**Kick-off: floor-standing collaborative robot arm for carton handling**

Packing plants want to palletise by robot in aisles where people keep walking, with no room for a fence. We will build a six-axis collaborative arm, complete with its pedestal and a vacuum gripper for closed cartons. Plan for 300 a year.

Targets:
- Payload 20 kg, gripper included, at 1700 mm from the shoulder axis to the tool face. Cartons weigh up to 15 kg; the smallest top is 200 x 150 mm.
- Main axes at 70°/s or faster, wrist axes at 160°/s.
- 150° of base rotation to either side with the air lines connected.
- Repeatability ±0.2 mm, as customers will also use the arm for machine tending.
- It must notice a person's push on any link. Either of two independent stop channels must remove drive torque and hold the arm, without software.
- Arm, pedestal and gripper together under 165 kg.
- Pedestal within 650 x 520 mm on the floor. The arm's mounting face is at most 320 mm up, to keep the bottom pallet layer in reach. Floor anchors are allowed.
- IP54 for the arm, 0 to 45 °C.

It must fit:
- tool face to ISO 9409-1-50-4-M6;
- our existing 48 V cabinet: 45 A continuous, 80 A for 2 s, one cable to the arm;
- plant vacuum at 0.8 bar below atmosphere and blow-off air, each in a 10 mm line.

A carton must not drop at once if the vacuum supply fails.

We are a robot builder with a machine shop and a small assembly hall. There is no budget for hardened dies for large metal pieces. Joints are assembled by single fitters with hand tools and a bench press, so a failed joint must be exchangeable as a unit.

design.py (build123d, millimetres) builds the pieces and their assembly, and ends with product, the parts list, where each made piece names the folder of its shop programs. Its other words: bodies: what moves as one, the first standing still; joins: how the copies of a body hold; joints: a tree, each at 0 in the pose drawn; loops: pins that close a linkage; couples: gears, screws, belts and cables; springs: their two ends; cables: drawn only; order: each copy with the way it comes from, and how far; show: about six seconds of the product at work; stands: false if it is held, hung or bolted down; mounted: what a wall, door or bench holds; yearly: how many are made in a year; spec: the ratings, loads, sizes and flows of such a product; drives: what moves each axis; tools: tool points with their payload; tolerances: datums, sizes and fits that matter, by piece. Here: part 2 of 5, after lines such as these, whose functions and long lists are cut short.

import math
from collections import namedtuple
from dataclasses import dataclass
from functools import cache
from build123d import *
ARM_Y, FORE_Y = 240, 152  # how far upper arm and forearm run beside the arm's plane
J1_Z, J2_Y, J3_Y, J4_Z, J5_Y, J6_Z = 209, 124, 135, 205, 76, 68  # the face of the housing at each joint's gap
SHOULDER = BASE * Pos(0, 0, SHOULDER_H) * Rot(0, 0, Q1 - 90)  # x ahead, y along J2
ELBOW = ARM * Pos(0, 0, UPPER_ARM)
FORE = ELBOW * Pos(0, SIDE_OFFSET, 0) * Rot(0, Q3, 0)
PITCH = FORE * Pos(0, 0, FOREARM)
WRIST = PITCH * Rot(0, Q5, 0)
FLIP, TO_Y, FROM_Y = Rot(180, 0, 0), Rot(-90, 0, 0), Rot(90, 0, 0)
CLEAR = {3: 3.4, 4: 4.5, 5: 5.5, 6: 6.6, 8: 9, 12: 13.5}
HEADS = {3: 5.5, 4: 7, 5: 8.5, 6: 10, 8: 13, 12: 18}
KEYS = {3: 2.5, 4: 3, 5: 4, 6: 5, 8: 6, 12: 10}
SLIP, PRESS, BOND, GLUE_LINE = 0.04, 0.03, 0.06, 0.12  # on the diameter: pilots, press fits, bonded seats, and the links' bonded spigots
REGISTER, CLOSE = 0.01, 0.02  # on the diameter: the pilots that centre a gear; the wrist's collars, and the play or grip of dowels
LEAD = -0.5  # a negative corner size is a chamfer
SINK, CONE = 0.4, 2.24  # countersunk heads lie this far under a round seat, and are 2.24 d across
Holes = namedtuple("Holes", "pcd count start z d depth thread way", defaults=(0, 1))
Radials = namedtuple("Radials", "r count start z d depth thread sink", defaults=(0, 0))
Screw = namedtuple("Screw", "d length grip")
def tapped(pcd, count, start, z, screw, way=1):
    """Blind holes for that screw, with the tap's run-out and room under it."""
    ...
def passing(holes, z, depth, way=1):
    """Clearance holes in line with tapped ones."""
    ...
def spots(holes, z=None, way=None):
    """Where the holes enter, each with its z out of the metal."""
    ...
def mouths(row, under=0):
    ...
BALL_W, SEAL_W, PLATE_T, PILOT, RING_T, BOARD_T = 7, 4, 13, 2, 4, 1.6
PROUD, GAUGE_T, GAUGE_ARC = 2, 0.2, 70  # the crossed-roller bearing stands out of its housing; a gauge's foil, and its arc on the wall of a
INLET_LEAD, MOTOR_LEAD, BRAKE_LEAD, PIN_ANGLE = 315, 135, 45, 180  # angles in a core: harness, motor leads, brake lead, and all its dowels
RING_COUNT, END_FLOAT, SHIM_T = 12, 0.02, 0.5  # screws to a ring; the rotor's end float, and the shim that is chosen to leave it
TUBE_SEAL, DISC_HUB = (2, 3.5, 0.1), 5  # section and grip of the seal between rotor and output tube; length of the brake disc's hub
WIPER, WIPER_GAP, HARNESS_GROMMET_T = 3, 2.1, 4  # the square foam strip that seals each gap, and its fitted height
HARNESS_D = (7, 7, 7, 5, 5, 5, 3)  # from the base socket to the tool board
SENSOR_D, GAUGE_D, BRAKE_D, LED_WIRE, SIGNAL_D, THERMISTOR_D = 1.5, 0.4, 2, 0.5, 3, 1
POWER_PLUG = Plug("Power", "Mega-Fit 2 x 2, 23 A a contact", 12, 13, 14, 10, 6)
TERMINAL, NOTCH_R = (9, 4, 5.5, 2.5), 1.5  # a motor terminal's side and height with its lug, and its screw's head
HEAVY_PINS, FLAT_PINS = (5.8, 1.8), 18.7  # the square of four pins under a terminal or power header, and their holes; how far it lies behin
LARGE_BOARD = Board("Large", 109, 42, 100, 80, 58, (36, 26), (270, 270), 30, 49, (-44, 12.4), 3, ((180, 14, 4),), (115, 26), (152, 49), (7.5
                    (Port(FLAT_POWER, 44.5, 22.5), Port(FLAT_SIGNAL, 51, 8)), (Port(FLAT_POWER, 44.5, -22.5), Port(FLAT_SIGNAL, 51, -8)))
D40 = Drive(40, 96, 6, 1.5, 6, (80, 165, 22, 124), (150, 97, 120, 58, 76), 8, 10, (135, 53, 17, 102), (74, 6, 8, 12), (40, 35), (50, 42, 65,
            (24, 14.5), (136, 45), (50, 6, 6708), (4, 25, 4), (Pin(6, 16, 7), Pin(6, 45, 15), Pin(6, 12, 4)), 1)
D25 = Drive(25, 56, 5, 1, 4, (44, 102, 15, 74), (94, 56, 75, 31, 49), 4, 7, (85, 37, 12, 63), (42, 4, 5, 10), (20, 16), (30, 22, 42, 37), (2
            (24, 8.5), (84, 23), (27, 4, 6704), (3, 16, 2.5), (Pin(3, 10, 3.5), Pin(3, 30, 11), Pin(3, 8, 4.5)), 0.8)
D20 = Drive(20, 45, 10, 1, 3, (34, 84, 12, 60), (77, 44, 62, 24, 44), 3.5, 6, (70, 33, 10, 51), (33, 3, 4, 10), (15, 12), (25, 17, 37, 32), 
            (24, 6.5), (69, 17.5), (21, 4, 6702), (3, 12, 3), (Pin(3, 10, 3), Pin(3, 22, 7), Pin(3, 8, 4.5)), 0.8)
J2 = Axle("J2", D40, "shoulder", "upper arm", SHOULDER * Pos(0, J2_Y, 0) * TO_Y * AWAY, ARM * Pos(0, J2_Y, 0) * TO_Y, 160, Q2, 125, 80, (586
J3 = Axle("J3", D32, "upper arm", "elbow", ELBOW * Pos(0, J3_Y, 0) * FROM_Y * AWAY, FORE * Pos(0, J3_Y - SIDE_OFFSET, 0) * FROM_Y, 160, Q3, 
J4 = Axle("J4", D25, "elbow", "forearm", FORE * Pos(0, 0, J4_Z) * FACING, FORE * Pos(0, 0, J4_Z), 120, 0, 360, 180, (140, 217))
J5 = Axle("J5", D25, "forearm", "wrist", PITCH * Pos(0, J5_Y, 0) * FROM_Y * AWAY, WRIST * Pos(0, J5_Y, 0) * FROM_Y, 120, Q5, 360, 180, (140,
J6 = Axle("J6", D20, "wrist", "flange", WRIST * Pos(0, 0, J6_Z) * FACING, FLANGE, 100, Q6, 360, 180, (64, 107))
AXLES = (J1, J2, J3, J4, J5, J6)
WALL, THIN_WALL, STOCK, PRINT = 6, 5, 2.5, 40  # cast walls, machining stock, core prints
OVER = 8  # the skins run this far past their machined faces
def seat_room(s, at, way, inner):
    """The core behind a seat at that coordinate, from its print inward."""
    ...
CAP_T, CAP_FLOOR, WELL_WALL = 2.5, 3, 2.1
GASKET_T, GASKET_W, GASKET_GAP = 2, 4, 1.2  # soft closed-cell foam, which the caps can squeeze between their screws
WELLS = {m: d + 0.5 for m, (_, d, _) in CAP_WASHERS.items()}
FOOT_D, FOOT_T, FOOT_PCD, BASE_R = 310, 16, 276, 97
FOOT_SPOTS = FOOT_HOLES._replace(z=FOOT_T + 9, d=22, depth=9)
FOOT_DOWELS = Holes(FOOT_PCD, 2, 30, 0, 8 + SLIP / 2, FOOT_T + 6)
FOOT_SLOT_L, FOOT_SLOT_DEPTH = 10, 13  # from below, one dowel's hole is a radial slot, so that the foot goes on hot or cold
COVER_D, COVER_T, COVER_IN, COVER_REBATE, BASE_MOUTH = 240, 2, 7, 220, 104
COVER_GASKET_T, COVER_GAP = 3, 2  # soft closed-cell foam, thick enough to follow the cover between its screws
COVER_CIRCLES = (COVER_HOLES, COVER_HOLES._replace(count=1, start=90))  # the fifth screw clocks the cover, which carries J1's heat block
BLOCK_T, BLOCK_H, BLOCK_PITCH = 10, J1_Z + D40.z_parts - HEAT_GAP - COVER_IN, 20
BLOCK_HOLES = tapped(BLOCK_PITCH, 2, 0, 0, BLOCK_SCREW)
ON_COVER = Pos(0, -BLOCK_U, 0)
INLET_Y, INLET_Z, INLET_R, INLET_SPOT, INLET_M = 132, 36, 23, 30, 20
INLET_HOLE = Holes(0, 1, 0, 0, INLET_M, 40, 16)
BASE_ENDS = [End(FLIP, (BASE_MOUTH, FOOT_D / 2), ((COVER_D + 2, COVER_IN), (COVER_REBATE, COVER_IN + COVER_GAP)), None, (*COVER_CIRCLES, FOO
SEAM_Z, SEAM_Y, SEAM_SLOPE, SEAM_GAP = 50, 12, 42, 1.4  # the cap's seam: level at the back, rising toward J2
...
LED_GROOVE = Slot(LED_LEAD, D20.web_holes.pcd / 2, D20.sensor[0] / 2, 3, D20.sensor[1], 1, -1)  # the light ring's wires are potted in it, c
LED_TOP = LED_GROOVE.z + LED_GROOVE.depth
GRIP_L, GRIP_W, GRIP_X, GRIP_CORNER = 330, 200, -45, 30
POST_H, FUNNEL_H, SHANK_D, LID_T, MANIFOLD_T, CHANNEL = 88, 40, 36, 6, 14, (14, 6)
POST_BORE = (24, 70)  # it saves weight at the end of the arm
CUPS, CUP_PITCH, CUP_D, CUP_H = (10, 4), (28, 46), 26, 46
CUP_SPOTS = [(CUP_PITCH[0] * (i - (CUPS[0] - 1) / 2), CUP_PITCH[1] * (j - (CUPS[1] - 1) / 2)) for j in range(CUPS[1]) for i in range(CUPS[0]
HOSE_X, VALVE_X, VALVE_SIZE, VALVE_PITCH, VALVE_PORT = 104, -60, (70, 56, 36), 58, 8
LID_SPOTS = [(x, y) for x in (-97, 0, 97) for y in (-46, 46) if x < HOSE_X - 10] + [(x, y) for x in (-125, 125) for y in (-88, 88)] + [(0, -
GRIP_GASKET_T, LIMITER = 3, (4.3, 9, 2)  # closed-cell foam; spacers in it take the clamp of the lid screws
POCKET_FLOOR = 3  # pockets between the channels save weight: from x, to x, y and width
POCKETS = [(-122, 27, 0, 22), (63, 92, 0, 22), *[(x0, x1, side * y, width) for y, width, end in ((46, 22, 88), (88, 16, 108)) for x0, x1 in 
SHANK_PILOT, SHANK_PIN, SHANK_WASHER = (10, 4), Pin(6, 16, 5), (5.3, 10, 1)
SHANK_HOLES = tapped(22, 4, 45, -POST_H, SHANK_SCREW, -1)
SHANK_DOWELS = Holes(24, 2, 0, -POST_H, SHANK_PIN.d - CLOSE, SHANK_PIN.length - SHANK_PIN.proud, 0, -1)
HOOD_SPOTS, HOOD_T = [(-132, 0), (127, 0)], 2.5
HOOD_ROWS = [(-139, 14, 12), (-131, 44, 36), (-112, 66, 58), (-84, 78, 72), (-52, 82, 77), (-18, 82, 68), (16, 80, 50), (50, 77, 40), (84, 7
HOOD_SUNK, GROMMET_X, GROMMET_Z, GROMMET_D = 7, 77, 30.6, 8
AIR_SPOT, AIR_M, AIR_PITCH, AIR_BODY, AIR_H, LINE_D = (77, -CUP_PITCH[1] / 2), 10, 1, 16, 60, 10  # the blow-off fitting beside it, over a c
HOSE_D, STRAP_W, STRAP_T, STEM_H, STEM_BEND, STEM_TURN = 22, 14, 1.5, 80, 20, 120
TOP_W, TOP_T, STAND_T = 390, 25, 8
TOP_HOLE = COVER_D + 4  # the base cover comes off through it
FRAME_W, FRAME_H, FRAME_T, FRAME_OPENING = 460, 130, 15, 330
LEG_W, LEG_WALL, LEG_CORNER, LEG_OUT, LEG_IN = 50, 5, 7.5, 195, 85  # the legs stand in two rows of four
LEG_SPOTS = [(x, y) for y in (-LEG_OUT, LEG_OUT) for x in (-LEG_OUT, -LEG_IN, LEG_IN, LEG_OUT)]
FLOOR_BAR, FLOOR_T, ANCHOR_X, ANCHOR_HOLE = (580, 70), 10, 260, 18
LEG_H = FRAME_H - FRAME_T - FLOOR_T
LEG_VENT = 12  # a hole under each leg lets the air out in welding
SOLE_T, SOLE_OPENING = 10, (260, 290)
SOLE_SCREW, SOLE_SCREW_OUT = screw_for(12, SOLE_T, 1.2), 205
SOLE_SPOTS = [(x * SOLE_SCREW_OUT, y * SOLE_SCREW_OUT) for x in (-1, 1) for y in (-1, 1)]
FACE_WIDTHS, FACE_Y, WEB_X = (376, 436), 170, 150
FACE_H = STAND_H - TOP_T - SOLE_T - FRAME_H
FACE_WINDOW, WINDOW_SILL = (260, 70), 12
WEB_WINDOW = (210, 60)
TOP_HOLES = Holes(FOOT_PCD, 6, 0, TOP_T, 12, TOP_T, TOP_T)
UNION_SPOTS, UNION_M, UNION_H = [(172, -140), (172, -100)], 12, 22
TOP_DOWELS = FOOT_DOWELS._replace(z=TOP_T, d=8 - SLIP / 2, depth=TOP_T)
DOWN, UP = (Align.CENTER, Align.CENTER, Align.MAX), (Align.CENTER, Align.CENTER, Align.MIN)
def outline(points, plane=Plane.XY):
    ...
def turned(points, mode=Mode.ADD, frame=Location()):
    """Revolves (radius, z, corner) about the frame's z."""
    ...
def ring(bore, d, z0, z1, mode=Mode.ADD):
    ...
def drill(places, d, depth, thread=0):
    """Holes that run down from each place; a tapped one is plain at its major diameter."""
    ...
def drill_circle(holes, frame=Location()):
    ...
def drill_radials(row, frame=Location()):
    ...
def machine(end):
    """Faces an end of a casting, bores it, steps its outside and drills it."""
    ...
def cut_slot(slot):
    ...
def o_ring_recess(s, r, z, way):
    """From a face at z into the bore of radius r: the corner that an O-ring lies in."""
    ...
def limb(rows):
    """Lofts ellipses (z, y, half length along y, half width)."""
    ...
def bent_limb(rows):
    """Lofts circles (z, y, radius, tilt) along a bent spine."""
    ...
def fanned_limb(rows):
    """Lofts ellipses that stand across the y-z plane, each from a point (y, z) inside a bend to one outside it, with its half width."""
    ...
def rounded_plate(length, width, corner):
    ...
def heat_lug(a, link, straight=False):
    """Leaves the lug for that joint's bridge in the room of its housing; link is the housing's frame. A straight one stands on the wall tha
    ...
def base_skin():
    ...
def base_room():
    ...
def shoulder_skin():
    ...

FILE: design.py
@cache
def shoulder_room():
    branch = seat_room(D40, J2_Y, 1, BASE_R - WALL)[:5]
    with BuildPart() as room:
        turned(SHOULDER_ROOM)
        turned([(0, branch[-1][1]), (83, branch[-1][1] + 1, 3), (87, J2_Y), (0, J2_Y)], Mode.SUBTRACT, TO_Y)
        turned([(0, PAD_IN), (PAD_D / 2 - 3, PAD_IN - 1, 3), (PAD_D / 2, -BASE_R), (0, -BASE_R)], Mode.SUBTRACT, TO_Y)
        for a in LUG_ANGLES:
            lug = [(LUG_R - LUG_D / 2, -LUG_D / 2, 6), (BASE_R, -LUG_D / 2 - 1), (BASE_R, LUG_D / 2 + 1), (LUG_R - LUG_D / 2, LUG_D / 2, 6)]
            extrude(Rot(0, 0, a) * outline(lug, Plane.XY.offset(SEAM_Z - 16)), 16 + STOCK, dir=(0, 0, 1), mode=Mode.SUBTRACT)
        turned([*branch[:4], (branch[4][0], 0), (0, 0)], frame=TO_Y)
        heat_lug(J2, SHOULDER, straight=True)
        fillet(room.edges(Select.NEW), 2)
    return room.part


@cache
def lobe_skin():
    with BuildPart() as skin:
        turned(LOBE_SKIN, frame=TO_Y)
        limb(LOBE_NECK)
        fillet(skin.edges(Select.NEW), 14)
    return skin.part


@cache
def lobe_room():
    with BuildPart() as room:
        turned(LOBE_ROOM, frame=TO_Y)
        limb(LOBE_NECK_ROOM)
    return room.part


@cache
def elbow_skin():
    with BuildPart() as skin:
        turned(ELBOW_SKIN, frame=TO_Y)
        limb(ELBOW_NECK)
        fillet(skin.edges(Select.NEW), 12)
    return skin.part


@cache
def elbow_room():
    with BuildPart() as room:
        turned(ELBOW_ROOM, frame=TO_Y)
        limb(ELBOW_NECK_ROOM)
        heat_lug(J3, ELBOW)
    return room.part


@cache
def link_skin():
    with BuildPart() as skin:
        turned(LINK_SKIN)
        turned(LINK_BRANCH, frame=TO_Y)
        fillet(skin.edges(Select.NEW), 18)
    return skin.part


@cache
def link_room():
    with BuildPart() as room:
        turned(LINK_ROOM)
        turned(LINK_BRANCH_ROOM, frame=TO_Y)
        fillet(room.edges(Select.NEW), LINK_CROTCH_R)
        heat_lug(J4, FORE)
        fillet(room.edges(Select.NEW), 3)
    return room.part


@cache
def forearm_skin():
    with BuildPart() as skin:
        bent_limb(FORE_ROWS)
    return skin.part


@cache
def forearm_room():
    with BuildPart() as room:
        bent_limb(FORE_ROOM)
    return room.part


@cache
def pitch_skin():
    with BuildPart() as skin:
        fanned_limb(PITCH_ROWS)
    return skin.part


@cache
def pitch_room():
    *mouth, (bore, back, _) = seat_room(D25, J5_Y, -1, PITCH_SEAT_R)[:5]
    with BuildPart() as room:
        fanned_limb(PITCH_ROOM)
        turned([(0, J5_Y), (PITCH_SEAT_R + 1, J5_Y), (PITCH_SEAT_R, back, 3), (0, back)], Mode.SUBTRACT, TO_Y)
        fillet(room.edges(Select.NEW), 3)
        turned([*mouth, (bore, back + OVER), (0, back + OVER)], frame=TO_Y)
        heat_lug(J5, PITCH)
    return room.part


@cache
def wrist_skin():
    with BuildPart() as skin:
        turned(WRIST_SKIN)
        turned(WRIST_BRANCH, frame=TO_Y)
        fillet(skin.edges(Select.NEW), 4)
    return skin.part


@cache
def wrist_room():
    with BuildPart() as room:
        turned(WRIST_ROOM)
        turned(WRIST_BRANCH_ROOM, frame=TO_Y)
        heat_lug(J6, WRIST)
    return room.part


def above_seam(gap=0):
    """The side view of all that lies above the seam of the shoulder's cap, and that gap."""
    slope, far = math.radians(SEAM_SLOPE), 2 * BASE_R
    y, z = SEAM_Y - gap * math.tan(slope / 2), SEAM_Z + gap
    return outline([(-far, z), (y, z), (y + far, z + far * math.tan(slope)), (-far, 2 * far)], Plane.YZ)


# ================================================================ links
def foot_slot():
    with BuildSketch() as slot:
        with Locations(spots(FOOT_DOWELS)[0]):
            SlotOverall(FOOT_SLOT_L, FOOT_DOWELS.d)
    return slot.sketch


@cache
def make_base():
    inlet = Pos(0, INLET_Y, INLET_Z) * TO_Y
    with BuildPart() as base:
        add(base_skin())
        add(base_room(), mode=Mode.SUBTRACT)
        for end in BASE_ENDS:
            machine(end)
        drill_circle(FOOT_SPOTS)
        extrude(foot_slot(), FOOT_SLOT_DEPTH, mode=Mode.SUBTRACT)
        drill([inlet * Pos(0, 0, 6)], INLET_SPOT, 6)
        drill_circle(INLET_HOLE, inlet)
    return base.part


@cache
def make_base_cover():
    with BuildPart() as cover:
        Cylinder(COVER_D / 2, COVER_T, align=UP)
        for holes in COVER_CIRCLES:
            drill_circle(passing(holes, COVER_T, COVER_T))
        drill_circle(passing(BLOCK_HOLES, COVER_T, COVER_T), ON_COVER)
    return cover.part


@cache
def make_heat_block():
    """It leads the heat of J1's bridge into the cover, on which it is bedded in thermal paste."""
    with BuildPart() as block:
        Box(LARGE_BOARD.bridge[2], BLOCK_T, BLOCK_H, align=DOWN)
        drill_circle(BLOCK_HOLES)
    return block.part


@cache
def make_base_gasket():
    with BuildPart() as gasket:
        ring(2 * BASE_MOUTH + 1, COVER_REBATE - 1, 0, COVER_GASKET_T)
    return gasket.part


@cache
def make_shoulder():
    with BuildPart() as shoulder:
        add(shoulder_skin())
        add(shoulder_room(), mode=Mode.SUBTRACT)
        extrude(above_seam(), 2 * BASE_R, both=True, mode=Mode.SUBTRACT)
        for end in SHOULDER_ENDS:
            machine(end)
        drill([Rot(0, 0, a) * Pos(LUG_R, 0, SEAM_Z) for a in LUG_ANGLES], LUG_HOLE.d, LUG_HOLE.depth, LUG_HOLE.thread)
        drill([PAD * Pos(0, 0, 20)], ANCHOR_FLANGE + 2, 20)
        drill([PAD], ANCHOR_PILOT[0] + SLIP, ANCHOR_HOLES.depth)
        drill_circle(ANCHOR_HOLES, PAD)
        drill_circle(ANCHOR_DOWELS, PAD)
    return shoulder.part


def housing(skin, room, ends):
    with BuildPart() as casting:
        add(skin)
        add(room, mode=Mode.SUBTRACT)
        for end in ends:
            machine(end)
    return casting.part


@cache
def make_lobe():
    with BuildPart() as lobe:
        add(housing(lobe_skin(), lobe_room(), LOBE_ENDS))
        with BuildSketch(Plane.XY.offset(SEAT_Z)):
            with Locations((0, ARM_Y + CONDUIT_R - RELIEF_L / 2)):
                SlotCenterToCenter(RELIEF_L, RELIEF_W, rotation=90)
        extrude(amount=-RELIEF_DEPTH, mode=Mode.SUBTRACT)
    return lobe.part


@cache
def make_elbow_housing():
    return housing(elbow_skin(), elbow_room(), ELBOW_ENDS)


@cache
def make_elbow_link():
    return housing(link_skin(), link_room(), LINK_ENDS)


@cache
def make_forearm():
    return housing(forearm_skin(), forearm_room(), FORE_ENDS)


@cache
def make_pitch_housing():
    return housing(pitch_skin(), pitch_room(), PITCH_ENDS)


@cache
def make_wrist_housing():
    return housing(wrist_skin(), wrist_room(), WRIST_ENDS)


@cache
def make_arm_tube():
    r, bore, top = TUBE_D / 2, TUBE_BORE / 2, TUBE_TO
    with BuildPart() as tube:
        turned([(bore, TUBE_FROM, LEAD), (r, TUBE_FROM), (r, top), (bore, top, LEAD), (bore, top - SPIGOT_L - 3), (bore - 1, top - SPIGOT_L - 5), (bore - 1, TUBE_FROM + SPIGOT_L + 5), (bore, TUBE_FROM + SPIGOT_L + 3)])
        for row in (*TUBE_HOLES, *TUBE_DOWELS):
            drill_radials(row)
    return tube.part


@cache
def make_tool_flange():
    s, (pilot, pilot_h), (recess, recess_h) = D20, TOOL_PILOT, TOOL_RECESS
    with BuildPart() as flange:
        turned([(0, FLOOR_Z), (CAVITY_D / 2, FLOOR_Z), (CAVITY_D / 2, s.sensor[2]), ((s.sensor[0] + CLOSE) / 2, s.sensor[2]), ((s.sensor[0] + CLOSE) / 2, s.gap, LEAD), (s.band_r, s.gap, LEAD), (s.band_r, s.gap + s.band_w), (s.skin, s.gap + s.band_w), (s.skin, FLOOR_Z + 1, 6), (pilot / 2 + 3, FACE_Z - pilot_h), (pilot / 2, FACE_Z - pilot_h), (pilot / 2, FACE_Z, LEAD), (recess / 2, FACE_Z, LEAD), (recess / 2, FACE_Z - recess_h), (0, FACE_Z - recess_h)])
        for holes in (TOOL_HOLES, TOOL_DOWEL, TOOL_POST_HOLES):
            drill_circle(holes)
        drill_radials(TOOL_RIM_HOLES)
        drill_radials(D20.rim_dowel)
        for row in TOOL_SOCKETS:
            drill([p * Pos(0, 0, 2) for p in mouths(row)], TOOL_SOCKET_SPOT, 2)
            drill_radials(row)
    return flange.part


# ================================================================ caps
def dome(cap, inset, start):
    """The section of a cap's outside or inside, with z from its seam."""
    (r0, z0), *rest = [(r, cap.way * (z - cap.seam), *corner) for r, z, *corner in [cap.dome[0][:2], *cap.dome[1:]]]
    return [(0, z0), (r0 - inset, z0), *[(max(r - inset * (k == 0), 0), z - inset, *[c - inset for c in corner]) for k, (r, z, *corner) in enumerate(rest)]]

def boss(d, z0, z1, frame, mode=Mode.ADD):
    """A drafted boss or well that widens upward."""
    turned([(0, z0), (d / 2, z0), (d / 2 + (z1 - z0) / 50, z1), (0, z1)], mode, frame)


@cache
def cap_solid(name, inset=0):
    with BuildPart() as solid:
        turned(dome(CAP_ENDS[name][0], inset, 0))
    return solid.part


@cache
def cap_room_solid(name):
    """The room under a cap, less its bosses."""
    cap, _, end = CAP_ENDS[name]
    with BuildPart() as room:
        add(cap_solid(name, CAP_T))
        for place in spots(end.holes[0]):
            boss(WELLS[cap.m] + 2 * WELL_WALL, 0, 80, place, Mode.SUBTRACT)
        if name == "Wrist":
            for place in spots(KEY_SCREWS):
                boss(5.4, KEY_BOARD_Z, 40, place, Mode.SUBTRACT)
    return room.part


@cache
def make_cap(name):
    cap, _, end = CAP_ENDS[name]
    with BuildPart() as shell:
        add(cap_solid(name))
        add(cap_room_solid(name), mode=Mode.SUBTRACT)
        feet = end.holes[0].pcd / 2 + CLEAR[cap.m] / 2 + 1
        turned([(0, 0), (feet, 0), (feet, GASKET_GAP), (cap.land, GASKET_GAP), (cap.land, 20), (150, 20), (150, -150), (0, -150)], Mode.SUBTRACT)
        for place in spots(end.holes[0]):
            boss(WELLS[cap.m], CAP_FLOOR, 80, place, Mode.SUBTRACT)
        drill_circle(passing(end.holes[0], CAP_FLOOR, CAP_FLOOR))
        if name == "Wrist":
            drill_circle(KEY_HOLES._replace(z=KEY_TOP + CAP_T, depth=CAP_T))
            for place in spots(KEY_SCREWS, KEY_TOP + 1, -1):
                boss(KEY_SCREWS.d - 0.1, 0, KEY_TOP + 1 - KEY_BOARD_Z, place, Mode.SUBTRACT)
    return shell.part


@cache
def make_gasket(name):
    cap, _, end = CAP_ENDS[name]
    with BuildPart() as gasket:
        ring(2 * cap.rim - 2 * GASKET_W, 2 * cap.land, 0, GASKET_T)
    return gasket.part


@cache
def crown(inset=0):
    """The shoulder cap's dome, leaning up toward J2."""
    (r0, z0), (r1, z1, corner), (r2, z2, bow), (_, top) = CROWN
    with BuildPart() as upright:
        turned([(0, -inset), (r0 - inset, -inset), (r1 - inset, z1 - inset, corner - inset), (r2, z2 - inset, bow), (0, top - inset)])
    return upright.part.transform_geometry(Matrix([[1, 0, 0, 0], [0, 1, 0, 0], [0, CROWN_LEAN, 1, 0], [0, 0, 0, 1]]))


CROWN_BOSSES = [Rot(0, 0, a) * Pos(LUG_R, 0, SEAM_Z + CAP_POST) for a in LUG_ANGLES]


@cache
def crown_room():
    with BuildPart() as room:
        add(crown(CAP_T))
        for place in CROWN_BOSSES:
            boss(WELLS[CAP_STUD.d] + 2 * WELL_WALL, 0, 80, place, Mode.SUBTRACT)
    return room.part


@cache
def make_shoulder_cap():
    with BuildPart() as shell:
        add(crown())
        add(crown_room(), mode=Mode.SUBTRACT)
        extrude(above_seam(SEAM_GAP), 2 * BASE_R, both=True, mode=Mode.INTERSECT)
        for place in CROWN_BOSSES:
            boss(WELLS[CAP_STUD.d], CAP_FLOOR, 80, place, Mode.SUBTRACT)
        drill([p * Pos(0, 0, CAP_FLOOR) for p in CROWN_BOSSES], CLEAR[CAP_STUD.d], CAP_FLOOR)
    return shell.part


@cache
def make_seam_foam():
    inner, outer, t = SEAM_FOAM
    with BuildPart() as strip:
        ring(2 * inner, 2 * outer, 0, 2 * BASE_R)
        extrude(above_seam(), 2 * BASE_R, both=True, mode=Mode.INTERSECT)
        extrude(above_seam(t), 2 * BASE_R, both=True, mode=Mode.SUBTRACT)
    return strip.part


@cache
def make_keypad():
    with BuildPart() as keypad:
        turned([(0, 0), (KEYPAD_D / 2, 0), (KEYPAD_D / 2, -KEYPAD_T - KEYPAD_RIM), (KEYPAD_D / 2 - 1.5, -KEYPAD_T - KEYPAD_RIM), (KEYPAD_D / 2 - 1.6, -KEYPAD_T), (0, -KEYPAD_T)])
        for place in spots(KEY_HOLES):
            turned([(0, 0), (KEY_D / 2, 0), (KEY_D / 2 - 0.1, CAP_T + 0.8, 0.8), (0, CAP_T + 0.8)], frame=place)
    return keypad.part


# ================================================================ pieces of a drive core
@cache
def make_gear_case(s):
    r, bore, flange, recess = s.gear[0] / 2, (s.case_bore + REGISTER) / 2, (s.cross[1] - SLIP) / 2, s.cross[3] / 2 + 1
    spigot, top = (s.registers[0] - REGISTER) / 2, s.z_cross + PILOT
    with BuildPart() as case:
        turned([(recess, top, LEAD), (spigot, top, LEAD), (spigot, s.z_cross), (flange, s.z_cross, LEAD), (flange, s.z_seat, LEAD), (r, s.z_seat), (r, s.z_spline, LEAD), *o_ring_recess(s, bore, s.z_spline, 1), (bore, s.z_hub - 1), (recess, s.z_hub - 1)])
        for holes in (passing(s.ring_holes, s.z_cross, s.flange_t), s.tie_holes, s.keep_holes, s.case_dowel):
            drill_circle(holes)
    return case.part


@cache
def make_front_plate(s):
    r, pilot, back = s.gear[0] / 2, (s.stator[0] - 2 - CLOSE) / 2, s.z_motor - PILOT
    journal, ball, seal = s.shaft[0] / 2, (s.shaft[2] - PRESS / 2) / 2, s.shaft[3] / 2
    recess, floor, lip = (s.case_bore + REGISTER) / 2, s.z_front - PILOT - 0.5, back + BALL_W + SEAL_W + 0.5
    with BuildPart() as plate:
        turned([*o_ring_recess(s, recess, s.z_front, -1)[::-1], (r, s.z_front, LEAD), (r, s.z_motor, LEAD), (pilot, s.z_motor), (pilot, back, LEAD), (ball, back, LEAD), (ball, back + BALL_W), (seal, back + BALL_W, LEAD), (seal, lip), (journal + 1, lip), (journal + 1, floor), (recess, floor)])
        drill_circle(passing(s.tie_holes, s.z_motor, PLATE_T, -1))
    return plate.part


@cache
def make_motor_case(s):
    r, bore = s.gear[0] / 2, s.stator[0] / 2
    with BuildPart() as case:
        turned([(bore - 1, s.z_motor, LEAD), (r, s.z_motor, LEAD), (r, s.z_rear, LEAD), (bore + BOND / 2, s.z_rear, LEAD), (bore + BOND / 2, s.z_stack), (bore - 1, s.z_stack)])
        drill_circle(passing(s.tie_holes, s.z_motor, s.stator[3]))
    return case.part


@cache
def make_rear_plate(s):
    r, pilot, front, ball = s.gear[0] / 2, (s.stator[0] + BOND - CLOSE) / 2, s.z_rear + PILOT, (s.shaft[2] + SLIP / 2) / 2
    bore, stop = s.shaft[0] / 2 + 2.5, front - BALL_W - END_FLOAT - SHIM_T
    with BuildPart() as plate:
        turned([(ball, front, LEAD), (pilot, front, LEAD), (pilot, s.z_rear), (r, s.z_rear, LEAD), (r, s.z_brake, LEAD), (bore, s.z_brake, LEAD), (bore, stop), (ball, stop)])
        for holes in (passing(s.tie_holes, s.z_brake, s.rear_t, -1), s.brake_holes, s.post_holes, s.lead_hole):
            drill_circle(holes)
    return plate.part


def rotor_rounds(s):
    """The ground seats of wave generator, front bearing with its seal, and rear bearing: (diameter, from, to)."""
    journal = s.shaft[0] + 0.01
    return [(s.shaft[0] - 2 + PRESS, s.z_front, s.z_nose), (journal, s.z_motor - PILOT, s.z_front), (journal, s.z_brake, s.z_rear + PILOT)]


@cache
def rotor_blank(s, stock=0):
    r, bore, front, rear = s.shaft[0] / 2, s.shaft[1] / 2, s.z_motor - PILOT, s.z_rear + PILOT
    wave, journal = (d / 2 + stock for d, *_ in rotor_rounds(s)[:2])
    hub, tail, seal, floor = r - 0.5 + PRESS / 2, r - 1 + PRESS / 2, s.tube[0] / 2 + TUBE_SEAL[0], s.z_nose - TUBE_SEAL[1] - 0.5
    with BuildPart() as shaft:
        turned([(bore, floor), (seal, floor), (seal, s.z_nose, -0.3), (wave, s.z_nose, LEAD - stock), (wave, s.z_front), (journal, s.z_front, LEAD - stock), (journal, front), (r + 2, front), (r + 2, front - 1), (r + 4, front - 1), (r + 4, s.z_stack), (r + 2 - BOND / 2, s.z_stack), (r + 2 - BOND / 2, rear, -0.3), (journal, rear), (journal, s.z_brake, -0.25 - stock), (hub, s.z_brake), (hub, s.z_disc, -0.3), (tail, s.z_disc), (tail, s.z_end, LEAD), (bore, s.z_end, LEAD)])
    return shaft.part


def flats(s, z0, z1, mode):
    """The two flats of a rotor shaft, or their mates in a hub."""
    across = s.flats - SLIP * (mode == Mode.SUBTRACT)
    with Locations(*[(0, side * (across / 2 + 1), z0) for side in (-1, 1)]):
        Box(math.sqrt(s.shaft[0] ** 2 - s.flats**2), 2, z1 - z0, align=UP, mode=mode)


@cache
def make_rotor_shaft(s):
    with BuildPart() as shaft:
        add(rotor_blank(s))
        ring(s.circlip[0], s.shaft[0], s.z_spline, s.z_groove, Mode.SUBTRACT)
        flats(s, s.z_front, s.z_nose, Mode.SUBTRACT)
        flats(s, s.z_end, s.z_brake, Mode.SUBTRACT)
        cut_slot(s.key_slot)
    return shaft.part


@cache
def make_encoder_hub(s):
    """It carries the motor's encoder ring and the output tube's bearing, and keeps the brake disc on.
    It is steel like the shaft and the bearing, so that both press fits hold when hot; its pin drives it from a slot in the shaft's end."""
    r, seat_r, lip, shoulder = s.shaft[0] / 2, (s.tail[0] - PRESS / 2) / 2, s.tail[0] / 2 - 1.5, s.z_tail + s.tail[1]
    with BuildPart() as hub:
        turned([(r - 1, s.z_disc, -0.3), (r + 2.5, s.z_disc, -0.3), (r + 2.5, s.z_motor_ring), (r + 2 - BOND / 2, s.z_motor_ring), (r + 2 - BOND / 2, s.z_tail, -0.3), (seat_r, s.z_tail, -0.3), (seat_r, shoulder), (lip, shoulder), (lip, shoulder + 1.2), (r - 1, shoulder + 1.2)])
        drill_radials(s.key_hole)
    return hub.part


def hub_rounds(s):
    """The ground pilots in the crossed-roller bearing and in the flexspline: (diameter, from, to)."""
    return [(s.cross[0] - REGISTER, s.z_cross, s.z_pilot), (s.registers[1] - REGISTER, s.z_spigot, s.z_hub)]


@cache
def hub_blank(s, stock=0):
    r, bore, (pilot, spigot) = s.hub_d / 2, (s.tube[0] + BOND) / 2, (d / 2 + stock for d, *_ in hub_rounds(s))
    with BuildPart() as hub:
        turned([(bore, s.z_pilot, LEAD), (pilot, s.z_pilot, LEAD - stock), (pilot, s.z_cross), (r, s.z_cross, LEAD), (r, s.z_hub, LEAD), (spigot, s.z_hub), (spigot, s.z_spigot, -0.3 - stock), (bore, s.z_spigot, LEAD)])
    return hub.part


@cache
def make_output_hub(s):
    with BuildPart() as hub:
        add(hub_blank(s))
        for holes in (s.hub_holes, s.flex_holes, s.hub_dowel):
            drill_circle(holes)
    return hub.part


@cache
def make_output_tube(s):
    r, bore, tail = s.tube[0] / 2, s.tube[1] / 2, s.z_output_ring - RING_T
    journal, ring_seat = r - CLOSE / 2, r - 0.5 - BOND / 2
    with BuildPart() as tube:
        turned([(bore, s.z_pilot + 2, -0.3), (r + 1, s.z_pilot + 2), (r + 1, s.z_pilot), (r, s.z_pilot), (r, s.z_end + 1), (journal, s.z_end), (journal, s.z_output_ring, -0.25), (ring_seat, s.z_output_ring), (ring_seat, tail, -0.3), (bore, tail)])
    return tube.part


@cache
def make_torque_sensor(s):
    d, rim_from, rim_to, web, _ = s.sensor
    pilot, bore = (s.cross[0] - CLOSE) / 2, s.tube[0] / 2 + 1
    with BuildPart() as sensor:
        turned([(bore, -1, LEAD), (pilot, -1, LEAD), (pilot, PROUD), (s.hub_d / 2, PROUD, LEAD), (s.hub_d / 2, rim_from), (d / 2, rim_from, LEAD), (d / 2, rim_to, LEAD), (s.rim_bore / 2, rim_to, LEAD), (s.rim_bore / 2, s.z_web), (bore, s.z_web, LEAD)])
        for holes in (passing(s.hub_holes, s.z_web, s.z_web - PROUD), s.web_holes, s.sensor_dowel):
            drill_circle(holes)
        drill_radials(s.rim_holes)
        cut_slot(s.rim_slot)
        if s is D40:
            drill_circle(BELL_HOLES)
        if s is D20:
            cut_slot(LED_GROOVE)
    return sensor.part


@cache
def make_gap_ring(s):
    bore, rebate, top, floor = s.cross[1] / 2 + 0.1, s.wiper_r + 0.2, s.gap - 0.5, s.gap - WIPER_GAP
    with BuildPart() as gap_ring:
        turned([(bore, 0, LEAD), (s.skin, 0), (s.skin, top), (rebate, top), (rebate, floor), (bore, floor)])
    return gap_ring.part


@cache
def make_harness_grommet(s):
    """It grips the harness at the output, so that the twist spreads along the tube; the sensor's lead lies in its slit."""
    with BuildPart() as grommet:
        with BuildSketch():
            Circle(s.tube[0] / 2 + 1.25)
            Circle(next(d for axle, d in zip(AXLES, HARNESS_D[1:]) if axle.drive is s) / 2, mode=Mode.SUBTRACT)
            Rectangle(SENSOR_D, s.tube[0], align=(Align.CENTER, Align.MIN), mode=Mode.SUBTRACT)
        extrude(amount=HARNESS_GROMMET_T)
    return grommet.part


@cache
def make_light_ring():
    s, bore = D20, (D20.sensor[0] + BOND) / 2
    with BuildPart() as light_ring:
        turned([(LED_BORE / 2, LIGHT_GAP), (WRIST_R - 0.5, LIGHT_GAP), (WRIST_R - 0.5, s.gap, -1), (bore, s.gap), (bore, LED_TOP, LEAD), (LED_BORE / 2, LED_TOP)])
    return light_ring.part


def round_board(d, hole, screws):
    with BuildPart() as board:
        Cylinder(d / 2, BOARD_T, align=UP)
        if hole:
            drill([Pos(0, 0, BOARD_T)], hole, BOARD_T)
        drill(spots(screws, BOARD_T, 1), 3.2, BOARD_T)
    return board.part


def terminal_spots(board):
    return [(board.terminals[0], side * board.terminals[1]) for side in (-1, 0, 1)]


def peg_spots(port):
    side = math.copysign(1, port.v)
    return [(port.u + along, port.v + across) if port.header.flat else (port.u + across, port.v + side * along) for across, along in port.header.pegs]


@cache
def make_drive_board(board):
    """Its parts are on top, so that y is -v."""
    with BuildPart() as part:
        add(round_board(board.d, board.hole, Holes(board.pcd, 4, 45, 0, 3, 0)))
        drill([Pos(u, -v, BOARD_T) for u, v in terminal_spots(board)], 3.2, BOARD_T)
        power = [(port.u - FLAT_PINS * port.header.flat, port.v) for port in board.inlet + board.outlet if port.header.plug is POWER_PLUG]
        drill([Pos(u, -v, BOARD_T) * pin for u, v in terminal_spots(board) + power for pin in GridLocations(HEAVY_PINS[0], HEAVY_PINS[0], 2, 2).local_locations], HEAVY_PINS[1], BOARD_T)
        if pegs := [Pos(u, -v, BOARD_T) for port in board.inlet + board.outlet for u, v in peg_spots(port)]:
            drill(pegs, 3, BOARD_T)
        for angle, width, depth in board.notches:
            extrude(Rot(0, 0, -angle) * Pos(board.d / 2, 0) * outline(rounded_plate(2 * depth, width, NOTCH_R)), BOARD_T, dir=(0, 0, 1), mode=Mode.SUBTRACT)
    return part.part


@cache
def make_tool_board():
    return round_board(TOOL_BOARD_D, 0, TOOL_POST_HOLES._replace(start=-TOOL_POST_HOLES.start))


@cache
def make_key_board():
    return round_board(KEY_BOARD_D, 0, KEY_SCREWS)


# ================================================================ counterbalance
def hexagon(across, z0, z1, mode, corner=30):
    with BuildSketch(Plane.XY.offset(z0)) as sketch:
        RegularPolygon(across / 2, 6, major_radius=False, rotation=corner)
    extrude(sketch.sketch, z1 - z0, mode=mode)


SET_M, SET_L, FLANGE_SINK = 5, 12, CONE * ANCHOR_SCREW.d + 2 * SINK
# Both hexagons are light press fits, so that they don't knock as the torque reverses: across flats, the shaft's end, and where the flat has run out.
ANCHOR_HEXES = [(ANCHOR_HEX + CLOSE, ANCHOR_FROM, PAD_Y + ANCHOR_PILOT[1] + HEX_RUNOUT), (CRANK_HEX + CLOSE, ANCHOR_TO, CRANK_Y - HEX_RUNOUT)]
CRANK_SET = Radials(CRANK_HUB, 1, 180, CRANK_T / 2, SET_M, CRANK_HUB - CRANK_HEX / 2, SET_L)
FLANGE_HOLES = passing(ANCHOR_HOLES, ANCHOR_T, ANCHOR_T)
FLANGE_DOWELS = ANCHOR_DOWELS._replace(z=ANCHOR_T, d=ANCHOR_PIN.d - CLOSE, depth=ANCHOR_T)


@cache
def anchor_blank():
    bore, r, journal, shoulder = ANCHOR_BORE / 2, ANCHOR_D / 2, BELL_BEARING[0] / 2 + 0.005, J2_Y + BELL_TOP - BELL_BEARING[2]
    d, land, taper = ANCHOR_COLLAR
    with BuildPart() as blank:
        turned([(bore, ANCHOR_FROM, LEAD), (r, ANCHOR_FROM, -1), (r, shoulder - land - taper, 20), (d / 2, shoulder - land), (d / 2, shoulder), (journal, shoulder, 1), (journal, ANCHOR_TO, -1), (bore, ANCHOR_TO, -1)])
    return blank.part


@cache
def make_anchor_shaft():
    with BuildPart() as shaft:
        add(anchor_blank())
        for across, end, root in ANCHOR_HEXES:
            past = end + math.copysign(1, end - root)
            flat = outline([(across / 2, past), (across / 2, root, HEX_RUNOUT), (ANCHOR_D, root), (ANCHOR_D, past)], Plane.XZ)
            for k in range(6):
                extrude(Rot(0, 0, 60 * k) * flat, ANCHOR_D / 2, both=True, mode=Mode.SUBTRACT)
        with BuildSketch(Plane.XZ):
            with Locations((0, WINDOW_Y)):
                SlotOverall(*WINDOW, rotation=90)
        extrude(amount=-ANCHOR_D, mode=Mode.SUBTRACT)
    return shaft.part


@cache
def make_window_liner():
    """Its top lies flush with the shaft's crown, so that it passes the output tube."""
    length, width = (size - PRINT_PLAY for size in WINDOW)
    with BuildPart() as liner:
        with BuildSketch():
            SlotOverall(length, width)
        extrude(amount=-LINER_H)
        chamfer(liner.edges().filter_by(Plane.XY), 0.4)
        with BuildSketch():
            SlotOverall(length - 2 * LINER_WALL, width - 2 * LINER_WALL)
        extrude(amount=-LINER_H, mode=Mode.SUBTRACT)
        fillet(liner.edges(Select.LAST).filter_by(Plane.XY), 1)
    return liner.part


@cache
def make_harness_guard():
    bore, spigot, r = GUARD_BORE / 2, (ANCHOR_BORE - PRINT_PLAY) / 2, GUARD_D / 2
    with BuildPart() as guard:
        turned([(bore, -GUARD_IN, 0.8), (spigot, -GUARD_IN, -0.3), (spigot, 0), (r, 0), (r, GUARD_L, 0.8), (bore, GUARD_L, 4)])
    return guard.part


@cache
def make_anchor_flange():
    r, (pilot, length) = ANCHOR_FLANGE / 2, ANCHOR_PILOT
    with BuildPart() as flange:
        turned([(0, ANCHOR_T), (r, ANCHOR_T, LEAD), (r, 0, LEAD), (pilot / 2, 0), (pilot / 2, -length, LEAD), (0, -length)])
        hexagon(ANCHOR_HEX, -length, ANCHOR_T, Mode.SUBTRACT, 0)
        drill_circle(FLANGE_HOLES)
        drill_circle(FLANGE_DOWELS)
        with Locations(*spots(FLANGE_HOLES)):
            Cone(0, FLANGE_SINK / 2, FLANGE_SINK / 2, align=DOWN, mode=Mode.SUBTRACT)
    return flange.part


def lever(big, small, length):
    """The outline round two eyes on the x axis."""
    lean = math.asin((big - small) / length)
    with BuildSketch() as sketch:
        with BuildLine():
            touch = [(x + r * math.sin(lean), side * r * math.cos(lean)) for x, r, side in ((0, big, 1), (0, big, -1), (length, small, -1), (length, small, 1))]
            ThreePointArc(touch[0], (-big, 0), touch[1])
            Line(touch[1], touch[2])
            ThreePointArc(touch[2], (length + small, 0), touch[3])
            Line(touch[3], touch[0])
        make_face()
    return sketch.sketch


@cache
def make_crank():
    with BuildPart() as crank:
        extrude(lever(CRANK_HUB, CRANK_EYE, CRANK_R), CRANK_T)
        hexagon(CRANK_HEX, 0, CRANK_T, Mode.SUBTRACT)
        drill([Pos(CRANK_R, 0, CRANK_T)], 16, CRANK_T)
        drill_radials(CRANK_SET)
    return crank.part


CONROD_EYES = ((0, NEEDLES[1]), (CONROD_L, SMALL_BUSH[1]))


@cache
def conrod_outline():
    with BuildSketch() as sketch:
        Rectangle(CONROD_L, CONROD_W, align=(Align.MIN, Align.CENTER))
        for (x, _), r in zip(CONROD_EYES, CONROD_ENDS):
            with Locations((x, 0)):
                Circle(r)
        fillet(sketch.vertices().filter_by(lambda corner: math.isclose(abs(corner.Y), CONROD_W / 2)), CONROD_BLEND)
    return sketch.sketch


@cache
def make_conrod():
    with BuildPart() as rod:
        extrude(conrod_outline(), CONROD_T / 2, both=True)
        for x, d in CONROD_EYES:
            drill([Pos(x, 0, CONROD_T / 2)], d, CONROD_T)
    return rod.part


@cache
def cheek_outline():
    top, bottom, track = CHEEK_WIDTHS[0] / 2, CHEEK_WIDTHS[1] / 2, TRACK_W / 2
    half = [(bottom, -CHEEK_L, 8), (top, 0), (track, 0, LEAD), (track, -TRACK_L, TRACK_CORNER)]
    return outline([*half, *[(-x, *rest) for x, *rest in half[::-1]]])


@cache
def make_guide_cheek():
    with BuildPart() as cheek:
        extrude(cheek_outline(), CHEEK_T / 2, both=True)
        for side in (-1, 1):
            drill_circle(CHEEK_HOLE, Pos(side * CHEEK_SCREW_X, 0, 0) * TO_Y)
            drill([Pos(side * CHEEK_PIN_X, 0, 0) * TO_Y], CHEEK_PIN.d - CLOSE, CHEEK_PIN.length - CHEEK_PIN.proud + 1)
    return cheek.part


ROD_HOLE = tapped(0, 1, 0, SLIDER_L, Screw(16, ROD_IN, 0))


@cache
def slider_blank():
    with BuildPart() as blank:
        turned([(0, 0), (SLIDER_D / 2, 0, -1), (SLIDER_D / 2, SLIDER_L, -1), (0, SLIDER_L)])
    return blank.part


@cache
def make_slider():
    with BuildPart() as slider:
        add(slider_blank())
        Box(2 * SLIDER_D, FORK_W, SLOT_DEPTH, align=UP, mode=Mode.SUBTRACT)
        drill([Pos(0, SLIDER_D / 2, SLIDER_EYE) * TO_Y], WRIST_PIN - SLIP / 2, SLIDER_D)
        drill_circle(ROD_HOLE)
    return slider.part


@cache
def make_bearing_bell():
    z0, seat_r, shoulder = D40.sensor[2], (BELL_BEARING[1] - PRESS / 2) / 2, BELL_TOP - BELL_BEARING[2]
    pilot = (D40.rim_bore - SLIP) / 2
    with BuildPart() as bell:
        turned([(pilot - 6, z0 - PILOT), (pilot, z0 - PILOT, LEAD), (pilot, z0), (BELL_R, z0, LEAD), (BELL_R, z0 + BELL_T, LEAD), (pilot - 1, z0 + BELL_T), (seat_r + 7, shoulder), (seat_r + 7, BELL_TOP, -1), (seat_r, BELL_TOP, LEAD), (seat_r, shoulder), (seat_r - 4, shoulder), (seat_r - 4, shoulder - 3), (seat_r + 2, shoulder - 3)])
        drill_circle(passing(BELL_HOLES, z0 + BELL_T, BELL_T))
        drill([BELL_LEAD[0] * Pos(0, 0, 2)], *BELL_LEAD[1:])
    return bell.part


@cache
def make_spring_seat():
    r, bush, bore, floor = TUBE_BORE / 2 - 1.2, BALL_BUSH[1] / 2, SLIDER_D / 2 + 1, POST_L - BALL_BUSH[2]
    with BuildPart() as spring_seat:
        turned([(bore, 0, LEAD), (r, 0, LEAD), (r, SEAT_T, LEAD), (POST_D / 2, SEAT_T, 1), (POST_D / 2, POST_L, -3), (bush, POST_L, LEAD), (bush, floor), (bore, floor)])
        drill_circle(passing(SEAT_HOLES, SEAT_T, SEAT_T))
        drill_circle(CONDUIT_HOLE)
        drill([Pos(x, y, SEAT_T) for x, y in CHEEK_SCREWS], CLEAR[CHEEK_SCREW.d], SEAT_T)
        with Locations(*[(x, y, SEAT_T) for x, y in CHEEK_SCREWS]):
            Cone(0, CHEEK_SINK / 2, CHEEK_SINK / 2, align=DOWN, mode=Mode.SUBTRACT)
        drill([Pos(x, y, 0) * FLIP for x, y in CHEEK_PINS], CHEEK_PIN.d + CLOSE, CHEEK_PIN.proud + 0.5)
    return spring_seat.part


@cache
def make_conduit():
    with BuildPart() as conduit:
        ring(CONDUIT_D - 2 * CONDUIT_WALL, CONDUIT_D, 0, CONDUIT_L)
    return conduit.part


@cache
def make_conduit_stay():
    with BuildPart() as stay:
        ring(STAY_BORE, TUBE_BORE - 1.5, 0, STAY_T)
        drill_circle(CONDUIT_HOLE._replace(z=STAY_T, d=CONDUIT_D - 0.4, depth=STAY_T))
    return stay.part


@cache
def make_spring_cap():
    with BuildPart() as cap:
        turned([(8.5, SEAT_T, LEAD), (SPRING_D / 2, SEAT_T, -1), (SPRING_D / 2, 0, LEAD), (POST_D / 2, 0, 1), (POST_D / 2, -SLEEVE_L, -3), (8.5, -SLEEVE_L, LEAD)])
    return cap.part


@cache
def make_spring():
    """The room that its coils fill"""
    with BuildPart() as spring:
        ring(SPRING_D - 2 * SPRING_WIRE, SPRING_D, 0, SPRING_L)
    return spring.part


# ================================================================ gripper
@cache
def make_gripper_post():
    pilot, grip = (TOOL_RECESS[0] - SLIP) / 2, POST_SCREW.grip
    nose, tip = (SHANK_PILOT[0] - 0.1) / 2, -POST_H - SHANK_PILOT[1]
    bore, top = POST_BORE[0] / 2, TOOL_RECESS[1] - 1
    floor = top - POST_BORE[1]
    with BuildPart() as post:
        turned([(0, floor), (bore, floor), (bore, top, LEAD), (pilot, top, LEAD), (pilot, 0), (TOOL_PILOT[0] / 2, 0, LEAD), (TOOL_PILOT[0] / 2, -grip - 2), (SHANK_D / 2, -FUNNEL_H, 20), (SHANK_D / 2, -POST_H, LEAD), (nose, -POST_H), (nose, tip, LEAD), (0, tip)])
        drill_circle(passing(TOOL_HOLES, 0, grip))
        drill_circle(POST_SEATS)
        drill_circle(POST_DOWEL)
        drill_circle(SHANK_HOLES)
        drill_circle(SHANK_DOWELS)
    return post.part


SHANK_SPOTS, SHANK_PIN_SPOTS = ([(p.position.X - GRIP_X, p.position.Y) for p in spots(holes)] for holes in (SHANK_HOLES, SHANK_DOWELS))
VALVE_SPOTS = [(VALVE_X + side * VALVE_PITCH / 2, 0) for side in (-1, 1)]
VALVE_SPOT, HOSE_SPOT = (VALVE_X, CUP_PITCH[1] / 2), (HOSE_X, 0)
# each list of plain holes, with its diameter
LID_HOLES = [(LID_SPOTS, CLEAR[4]), (SHANK_SPOTS, CLEAR[5]), (HOOD_SPOTS, CLEAR[4]), ([VALVE_SPOT], VALVE_PORT)]
LID_REAMED = [([(-GRIP_X, 0)], SHANK_PILOT[0]), (SHANK_PIN_SPOTS, SHANK_PIN.d + CLOSE)]
MANIFOLD_HOLES = [(SHANK_SPOTS, SHANK_WASHER[1] + 0.5), (HOOD_SPOTS, CLEAR[4])]
CHANNELS = [((CUP_SPOTS[0][0], y), (-CUP_SPOTS[0][0], y)) for _, y in CUP_SPOTS[:: CUPS[0]]] + [((HOSE_X, CUP_SPOTS[0][1]), (HOSE_X, -CUP_SPOTS[0][1]))]


def gripper_plate(t, holes):
    with BuildPart() as plate:
        extrude(outline(rounded_plate(GRIP_L, GRIP_W, GRIP_CORNER)), t)
        for places, d in holes:
            drill([Pos(x, y, t) for x, y in places], d, t)
    return plate.part


@cache
def make_gripper_lid():
    return gripper_plate(LID_T, [*LID_HOLES, *LID_REAMED, (VALVE_SPOTS, 4), ([HOSE_SPOT], 16), ([AIR_SPOT], AIR_M)])


@cache
def make_gripper_gasket():
    return gripper_plate(GRIP_GASKET_T, [(LID_SPOTS, LIMITER[1] + 0.5), *MANIFOLD_HOLES, ([VALVE_SPOT], VALVE_PORT), ([HOSE_SPOT], 16), ([AIR_SPOT], AIR_M)])

@cache
def make_manifold():
    with BuildPart() as manifold:
        add(gripper_plate(MANIFOLD_T, [(LID_SPOTS, 4), *MANIFOLD_HOLES, (CUP_SPOTS, 10)]))
        with BuildSketch(Plane.XY.offset(MANIFOLD_T)):
            for a, b in CHANNELS:
                with Locations((Vector(a) + Vector(b)) / 2):
                    SlotCenterToCenter(math.dist(a, b), CHANNEL[0], rotation=90 * (a[0] == b[0]))
        extrude(amount=-CHANNEL[1], mode=Mode.SUBTRACT)
        with BuildSketch(Plane.XY.offset(MANIFOLD_T)):
            for x0, x1, y, width in POCKETS:
                with Locations(((x0 + x1) / 2, y)):
                    RectangleRounded(x1 - x0, width, CHANNEL[0] / 2)
        extrude(amount=POCKET_FLOOR - MANIFOLD_T, mode=Mode.SUBTRACT)
    return manifold.part


@cache
def hood_solid(inset=0):
    rows = [(x - math.copysign(inset * (abs(x) / 139) ** 4, x), w - inset, h - inset) for x, w, h in HOOD_ROWS]
    with BuildPart() as solid:
        loft([Face(Wire([Edge.make_ellipse(w, h, Plane((x, 0, -HOOD_SUNK), x_dir=(0, 1, 0), z_dir=(1, 0, x / 3000)))])) for x, w, h in rows])
    return solid.part


@cache
def make_gripper_hood():
    with BuildPart() as hood:
        add(hood_solid(HOOD_T))
        for spot in HOOD_SPOTS:
            boss(7.6, -1, 60, Pos(*spot), Mode.SUBTRACT)
    with BuildPart() as shell:
        add(hood_solid())
        add(hood.part, mode=Mode.SUBTRACT)
        Box(2 * GRIP_L, 2 * GRIP_W, 200, align=DOWN, mode=Mode.SUBTRACT)
        drill([Pos(-GRIP_X, 0, 100)], SHANK_D + 2, 100)
        drill([Pos(*HOSE_SPOT, 100)], HOSE_D + 5, 100)
        drill([Pos(*AIR_SPOT, 100)], AIR_BODY + 4, 100)
        drill([Pos(GROMMET_X, 0, 100)], GROMMET_D, 100)
        drill([Pos(x, y, 0) * FLIP for x, y in HOOD_SPOTS], 3.2, 16)
    return shell.part


# ================================================================ pedestal
@cache
def make_top_plate():
    with BuildPart() as plate:
        extrude(outline(rounded_plate(TOP_W, TOP_W, 12)), TOP_T)
        drill([Pos(0, 0, TOP_T)], TOP_HOLE, TOP_T)
        drill_circle(TOP_HOLES)
        drill_circle(TOP_DOWELS)
        drill([Pos(x, y, TOP_T) for x, y in UNION_SPOTS], UNION_M, TOP_T)
    return plate.part


@cache
def make_stand_face():
    top, bottom = FACE_WIDTHS
    with BuildPart() as plate:
        extrude(outline([(-bottom / 2, 0), (bottom / 2, 0), (top / 2, FACE_H), (-top / 2, FACE_H)]), STAND_T)
        extrude(Pos(0, WINDOW_SILL + FACE_WINDOW[1] / 2) * outline(rounded_plate(*FACE_WINDOW, 15)), STAND_T, mode=Mode.SUBTRACT)
    return plate.part


@cache
def make_stand_web():
    with BuildPart() as plate:
        extrude(Pos(0, FACE_H / 2) * outline(rounded_plate(2 * (FACE_Y - STAND_T), FACE_H, 0)), STAND_T)
        extrude(Pos(0, FACE_H / 2) * outline(rounded_plate(*WEB_WINDOW, 15)), STAND_T, mode=Mode.SUBTRACT)
    return plate.part


def open_plate(t, opening, hole):
    """A square plate round an opening, with a hole for a screw in each corner."""
    with BuildPart() as plate:
        extrude(outline(rounded_plate(FRAME_W, FRAME_W, 12)), t)
        extrude(outline(rounded_plate(*opening, 25)), t, mode=Mode.SUBTRACT)
        drill([Pos(x, y, t) for x, y in SOLE_SPOTS], hole, t)
    return plate.part


@cache
def make_sole_plate():
    return open_plate(SOLE_T, SOLE_OPENING, CLEAR[SOLE_SCREW.d])


@cache
def make_frame_plate():
    return open_plate(FRAME_T, (FRAME_OPENING, FRAME_OPENING), SOLE_SCREW.d)


@cache
def make_frame_leg():
    with BuildPart() as leg:
        with BuildSketch():
            RectangleRounded(LEG_W, LEG_W, LEG_CORNER)
            RectangleRounded(LEG_W - 2 * LEG_WALL, LEG_W - 2 * LEG_WALL, LEG_CORNER - LEG_WALL, mode=Mode.SUBTRACT)
        extrude(amount=LEG_H)
    return leg.part


@cache
def make_floor_bar():
    with BuildPart() as bar:
        extrude(outline(rounded_plate(*FLOOR_BAR, 12)), FLOOR_T)
        drill([Pos(x, 0, FLOOR_T) for x in (-ANCHOR_X, ANCHOR_X)], ANCHOR_HOLE, FLOOR_T)
        drill([Pos(x, 0, FLOOR_T) for x, y in LEG_SPOTS if y > 0], LEG_VENT, FLOOR_T)
    return bar.part


# ================================================================ bought parts
@cache
def make_sleeve(bore, d, z0, z1):
    """Rings, bushes, bands, seals and springs that are drawn plain."""
    with BuildPart() as sleeve:
        ring(bore, d, z0, z1)
    return sleeve.part


@cache
def make_screw(screw):
    """ISO 4762"""
    d, r = screw.d, HEADS[screw.d] / 2
    with BuildPart() as part:
        turned([(0, -screw.length), (d / 2, -screw.length), (d / 2, 0), (r, 0), (r, d), (0, d)])
        hexagon(KEYS[d], 0.45 * d, d, Mode.SUBTRACT)
    return part.part


@cache
def make_sunk_screw(screw):
    """ISO 10642"""
    d, r = screw.d, CONE * screw.d / 2
    with BuildPart() as part:
        turned([(0, -screw.length), (d / 2, -screw.length), (d / 2, d / 2 - r), (r, 0), (0, 0)])
        hexagon(KEYS[d] - 0.5 - 0.5 * (d > 4), -0.44 * d, 0, Mode.SUBTRACT)
    return part.part


@cache
def make_headed(d, length, head, height, key=0):
    """A pan-head screw, plug or shoulder screw's head."""
    with BuildPart() as part:
        turned([(0, -length), (d / 2, -length, -0.2 * d), (d / 2, 0), (head / 2, 0), (head / 2, height, height / 3), (0, height)])
        if key:
            hexagon(key, height / 2, height, Mode.SUBTRACT)
    return part.part


@cache
def make_pin(d, length):
    with BuildPart() as pin:
        turned([(0, 0), (d / 2, 0, -0.1 * d), (d / 2, length, -0.1 * d), (0, length)])
    return pin.part


@cache
def make_stud(d, length, key=0):
    """A threaded rod, or with a key a set screw."""
    with BuildPart() as stud:
        turned([(0, 0), (d / 2, 0), (d / 2, -length, -0.6), (0, -length)])
        if key:
            hexagon(key, -d / 2, 0, Mode.SUBTRACT)
    return stud.part


@cache
def make_nut():
    with BuildPart() as nut:
        hexagon(24, 0, NUT_T, Mode.ADD)
        drill([Pos(0, 0, NUT_T)], 16, NUT_T)
    return nut.part


@cache
def make_standoff(m, length, stud):
    with BuildPart() as post:
        hexagon({3: 5.5, 5: 8}[m], 0, length, Mode.ADD)
        Cylinder(m / 2, stud, align=DOWN)
        drill([Pos(0, 0, length)], m, min(length - 0.5, 9))
    return post.part


@cache
def make_ball_ring(bore, d, width, outer):
    """The inner ring carries the row of balls, which runs in the outer ring's groove."""
    balls, edge = (d - bore) / 10, d / 2 if outer else bore / 2
    side = bore / 2 + 0.18 * (d - bore) + 0.05 * outer
    with BuildPart() as part:
        turned([(edge, width), (edge, 0), (side, 0), (side, width / 2 - balls), (side + balls, width / 2), (side, width / 2 + balls), (side, width)])
    return part.part


@cache
def make_cross_ring(s, outer):
    bore, d, width, rollers = s.cross
    groove, middle = width / 4, PROUD - width / 2
    side, recess, floor = rollers / 2 + (0.25 if outer else -0.25), s.registers[0] / 2, s.z_cross + PILOT + 0.3
    back = [*o_ring_recess(s, recess, s.z_cross, 1), (recess, floor), (side, floor)] if outer else [(side, s.z_cross)]
    with BuildPart() as part:
        edge = d / 2 if outer else bore / 2
        turned([(edge, PROUD, LEAD), (edge, s.z_cross, LEAD), *back, (side, middle - groove), (side + groove, middle), (side, middle + groove), (side, PROUD)])
        drill_circle(passing(s.ring_holes if outer else s.hub_holes, PROUD, width))
        if outer:
            drill_circle(passing(s.keep_holes, PROUD, width))
            drill(spots(s.keep_holes, PROUD), HEADS[s.keep[0]] + 0.3, s.keep[2])
        else:
            drill(spots(s.sensor_dowel, PROUD), s.pins[1].d + 0.5, width)
    return part.part


@cache
def make_circular_spline(s):
    r, bore, pilot = s.gear[0] / 2, s.gear[3] / 2 + 0.1, s.case_bore / 2
    with BuildPart() as spline:
        turned([(bore, s.z_spline + PILOT), (pilot, s.z_spline + PILOT), (pilot, s.z_spline), (r, s.z_spline), (r, s.z_front), (pilot, s.z_front), (pilot, s.z_front - PILOT), (bore, s.z_front - PILOT)])
        drill_circle(passing(s.tie_holes, s.z_spline, s.gear[2]))
    return spline.part


@cache
def make_flexspline(s):
    """Drawn without its teeth, and with a chamfer for the radius of its cup"""
    r, bore, (d, t, *_), wall = s.gear[3] / 2, s.registers[1] / 2, s.boss, 0.8
    with BuildPart() as cup:
        turned([(bore, s.z_hub), (d / 2, s.z_hub), (d / 2, s.z_hub - 1.5), (r, s.z_hub - 1.5, -1), (r, s.z_front), (r - wall, s.z_front), (r - wall, s.z_hub - 1.5 - wall, -0.5), (d / 2, s.z_hub - 1.5 - wall), (d / 2, s.z_hub - t), (bore, s.z_hub - t)])
        drill_circle(passing(s.flex_holes, s.z_hub, t))
    return cup.part


@cache
def make_wave_generator(s):
    with BuildPart() as generator:
        ring(s.shaft[0] - 2, s.gear[3] - 1.8, s.z_front, s.z_spline)
        flats(s, s.z_front, s.z_spline, Mode.ADD)
    return generator.part


@cache
def make_circlip(groove, t, d):
    with BuildPart() as clip:
        ring(groove, d, 0, t)
        with Locations((0, d / 2, 0)):
            Box(3, d / 2, t, align=UP, mode=Mode.SUBTRACT)
    return clip.part


@cache
def make_stator(s):
    """The windings' end turns are drawn as chamfered rings"""
    r, bore, back, turns = s.stator[0] / 2, s.stator[1] / 2, s.z_stack - s.stator[2], s.z_motor - s.z_stack - PILOT - 1
    with BuildPart() as stator:
        turned([(bore, s.z_stack), (bore + 1.5, s.z_stack), (bore + 1.5, s.z_stack + turns, -1.5), (r - 2, s.z_stack + turns, -1.5), (r - 2, s.z_stack), (r, s.z_stack), (r, back), (r - 2, back), (r - 2, back - turns, -1.5), (bore + 1.5, back - turns, -1.5), (bore + 1.5, back), (bore, back)])
    return stator.part


@cache
def make_rotor(s):
    return make_sleeve(s.shaft[0] + 4, s.stator[1] - 1.2, s.z_stack - s.stator[2], s.z_stack)


@cache
def make_brake(s):
    r, bore, pocket, back = s.brake_d / 2, s.shaft[0] / 2 + 3, s.circles[4] / 2 - 3.5, s.z_brake - s.brake_l
    with BuildPart() as brake:
        turned([(bore, s.z_brake), (r, s.z_brake), (r, back), (bore, back), (bore, s.z_brake - 4.2), (pocket, s.z_brake - 4.2), (pocket, s.z_brake - 1.8), (bore, s.z_brake - 1.8)])
        drill_circle(passing(s.brake_holes, s.z_brake, s.brake_l))
        drill_circle(s.brake_holes._replace(z=back, d=6.5, depth=4, thread=0))
        with BuildSketch(Plane.XY.offset(back)):
            with PolarLocations(s.lead_r + 5, 1, MOTOR_LEAD):
                SlotCenterToCenter(10, s.lead_hole.d + 1)
        extrude(amount=s.brake_l, mode=Mode.SUBTRACT)
    return brake.part


@cache
def make_brake_disc(s):
    """The lined disc floats on the teeth of its hub; they are drawn as one"""
    bore, hub, r = s.shaft[0] / 2 - 0.5, s.shaft[0] / 2 + 2, s.circles[4] / 2 - 4
    with BuildPart() as disc:
        turned([(bore, s.z_brake), (hub, s.z_brake), (hub, s.z_brake - 2), (r, s.z_brake - 2), (r, s.z_brake - 4), (hub, s.z_brake - 4), (hub, s.z_disc), (bore, s.z_disc)])
        flats(s, s.z_disc, s.z_brake, Mode.ADD)
    return disc.part


@cache
def make_block(length, width, height):
    with BuildPart() as block:
        Box(length, width, height, align=UP)
    return block.part


@cache
def make_gauge(s):
    """A twin grid on the wall of a hole, centred on the spoke's waist: torque stretches one grid and squeezes the other. Half way up the wall, tilt does neither."""
    r = s.spokes[1] / 2
    with BuildPart() as gauge:
        revolve(Rot(0, 0, 180 - GAUGE_ARC / 2) * outline([(r - GAUGE_T, -0.3), (r, -0.3), (r, 0.3 - s.sensor[3]), (r - GAUGE_T, 0.3 - s.sensor[3])], Plane.YZ), Axis.Z, GAUGE_ARC)
    return gauge.part


@cache
def make_header(header):
    """Its mouth is at the origin, and the latch's side is +y."""
    plug = header.plug
    with BuildPart() as part:
        Box(plug.width, plug.t, header.length, align=DOWN)
        Box(plug.width - 2, plug.t - 2, plug.nose + 0.5, align=DOWN, mode=Mode.SUBTRACT)
    return part.part
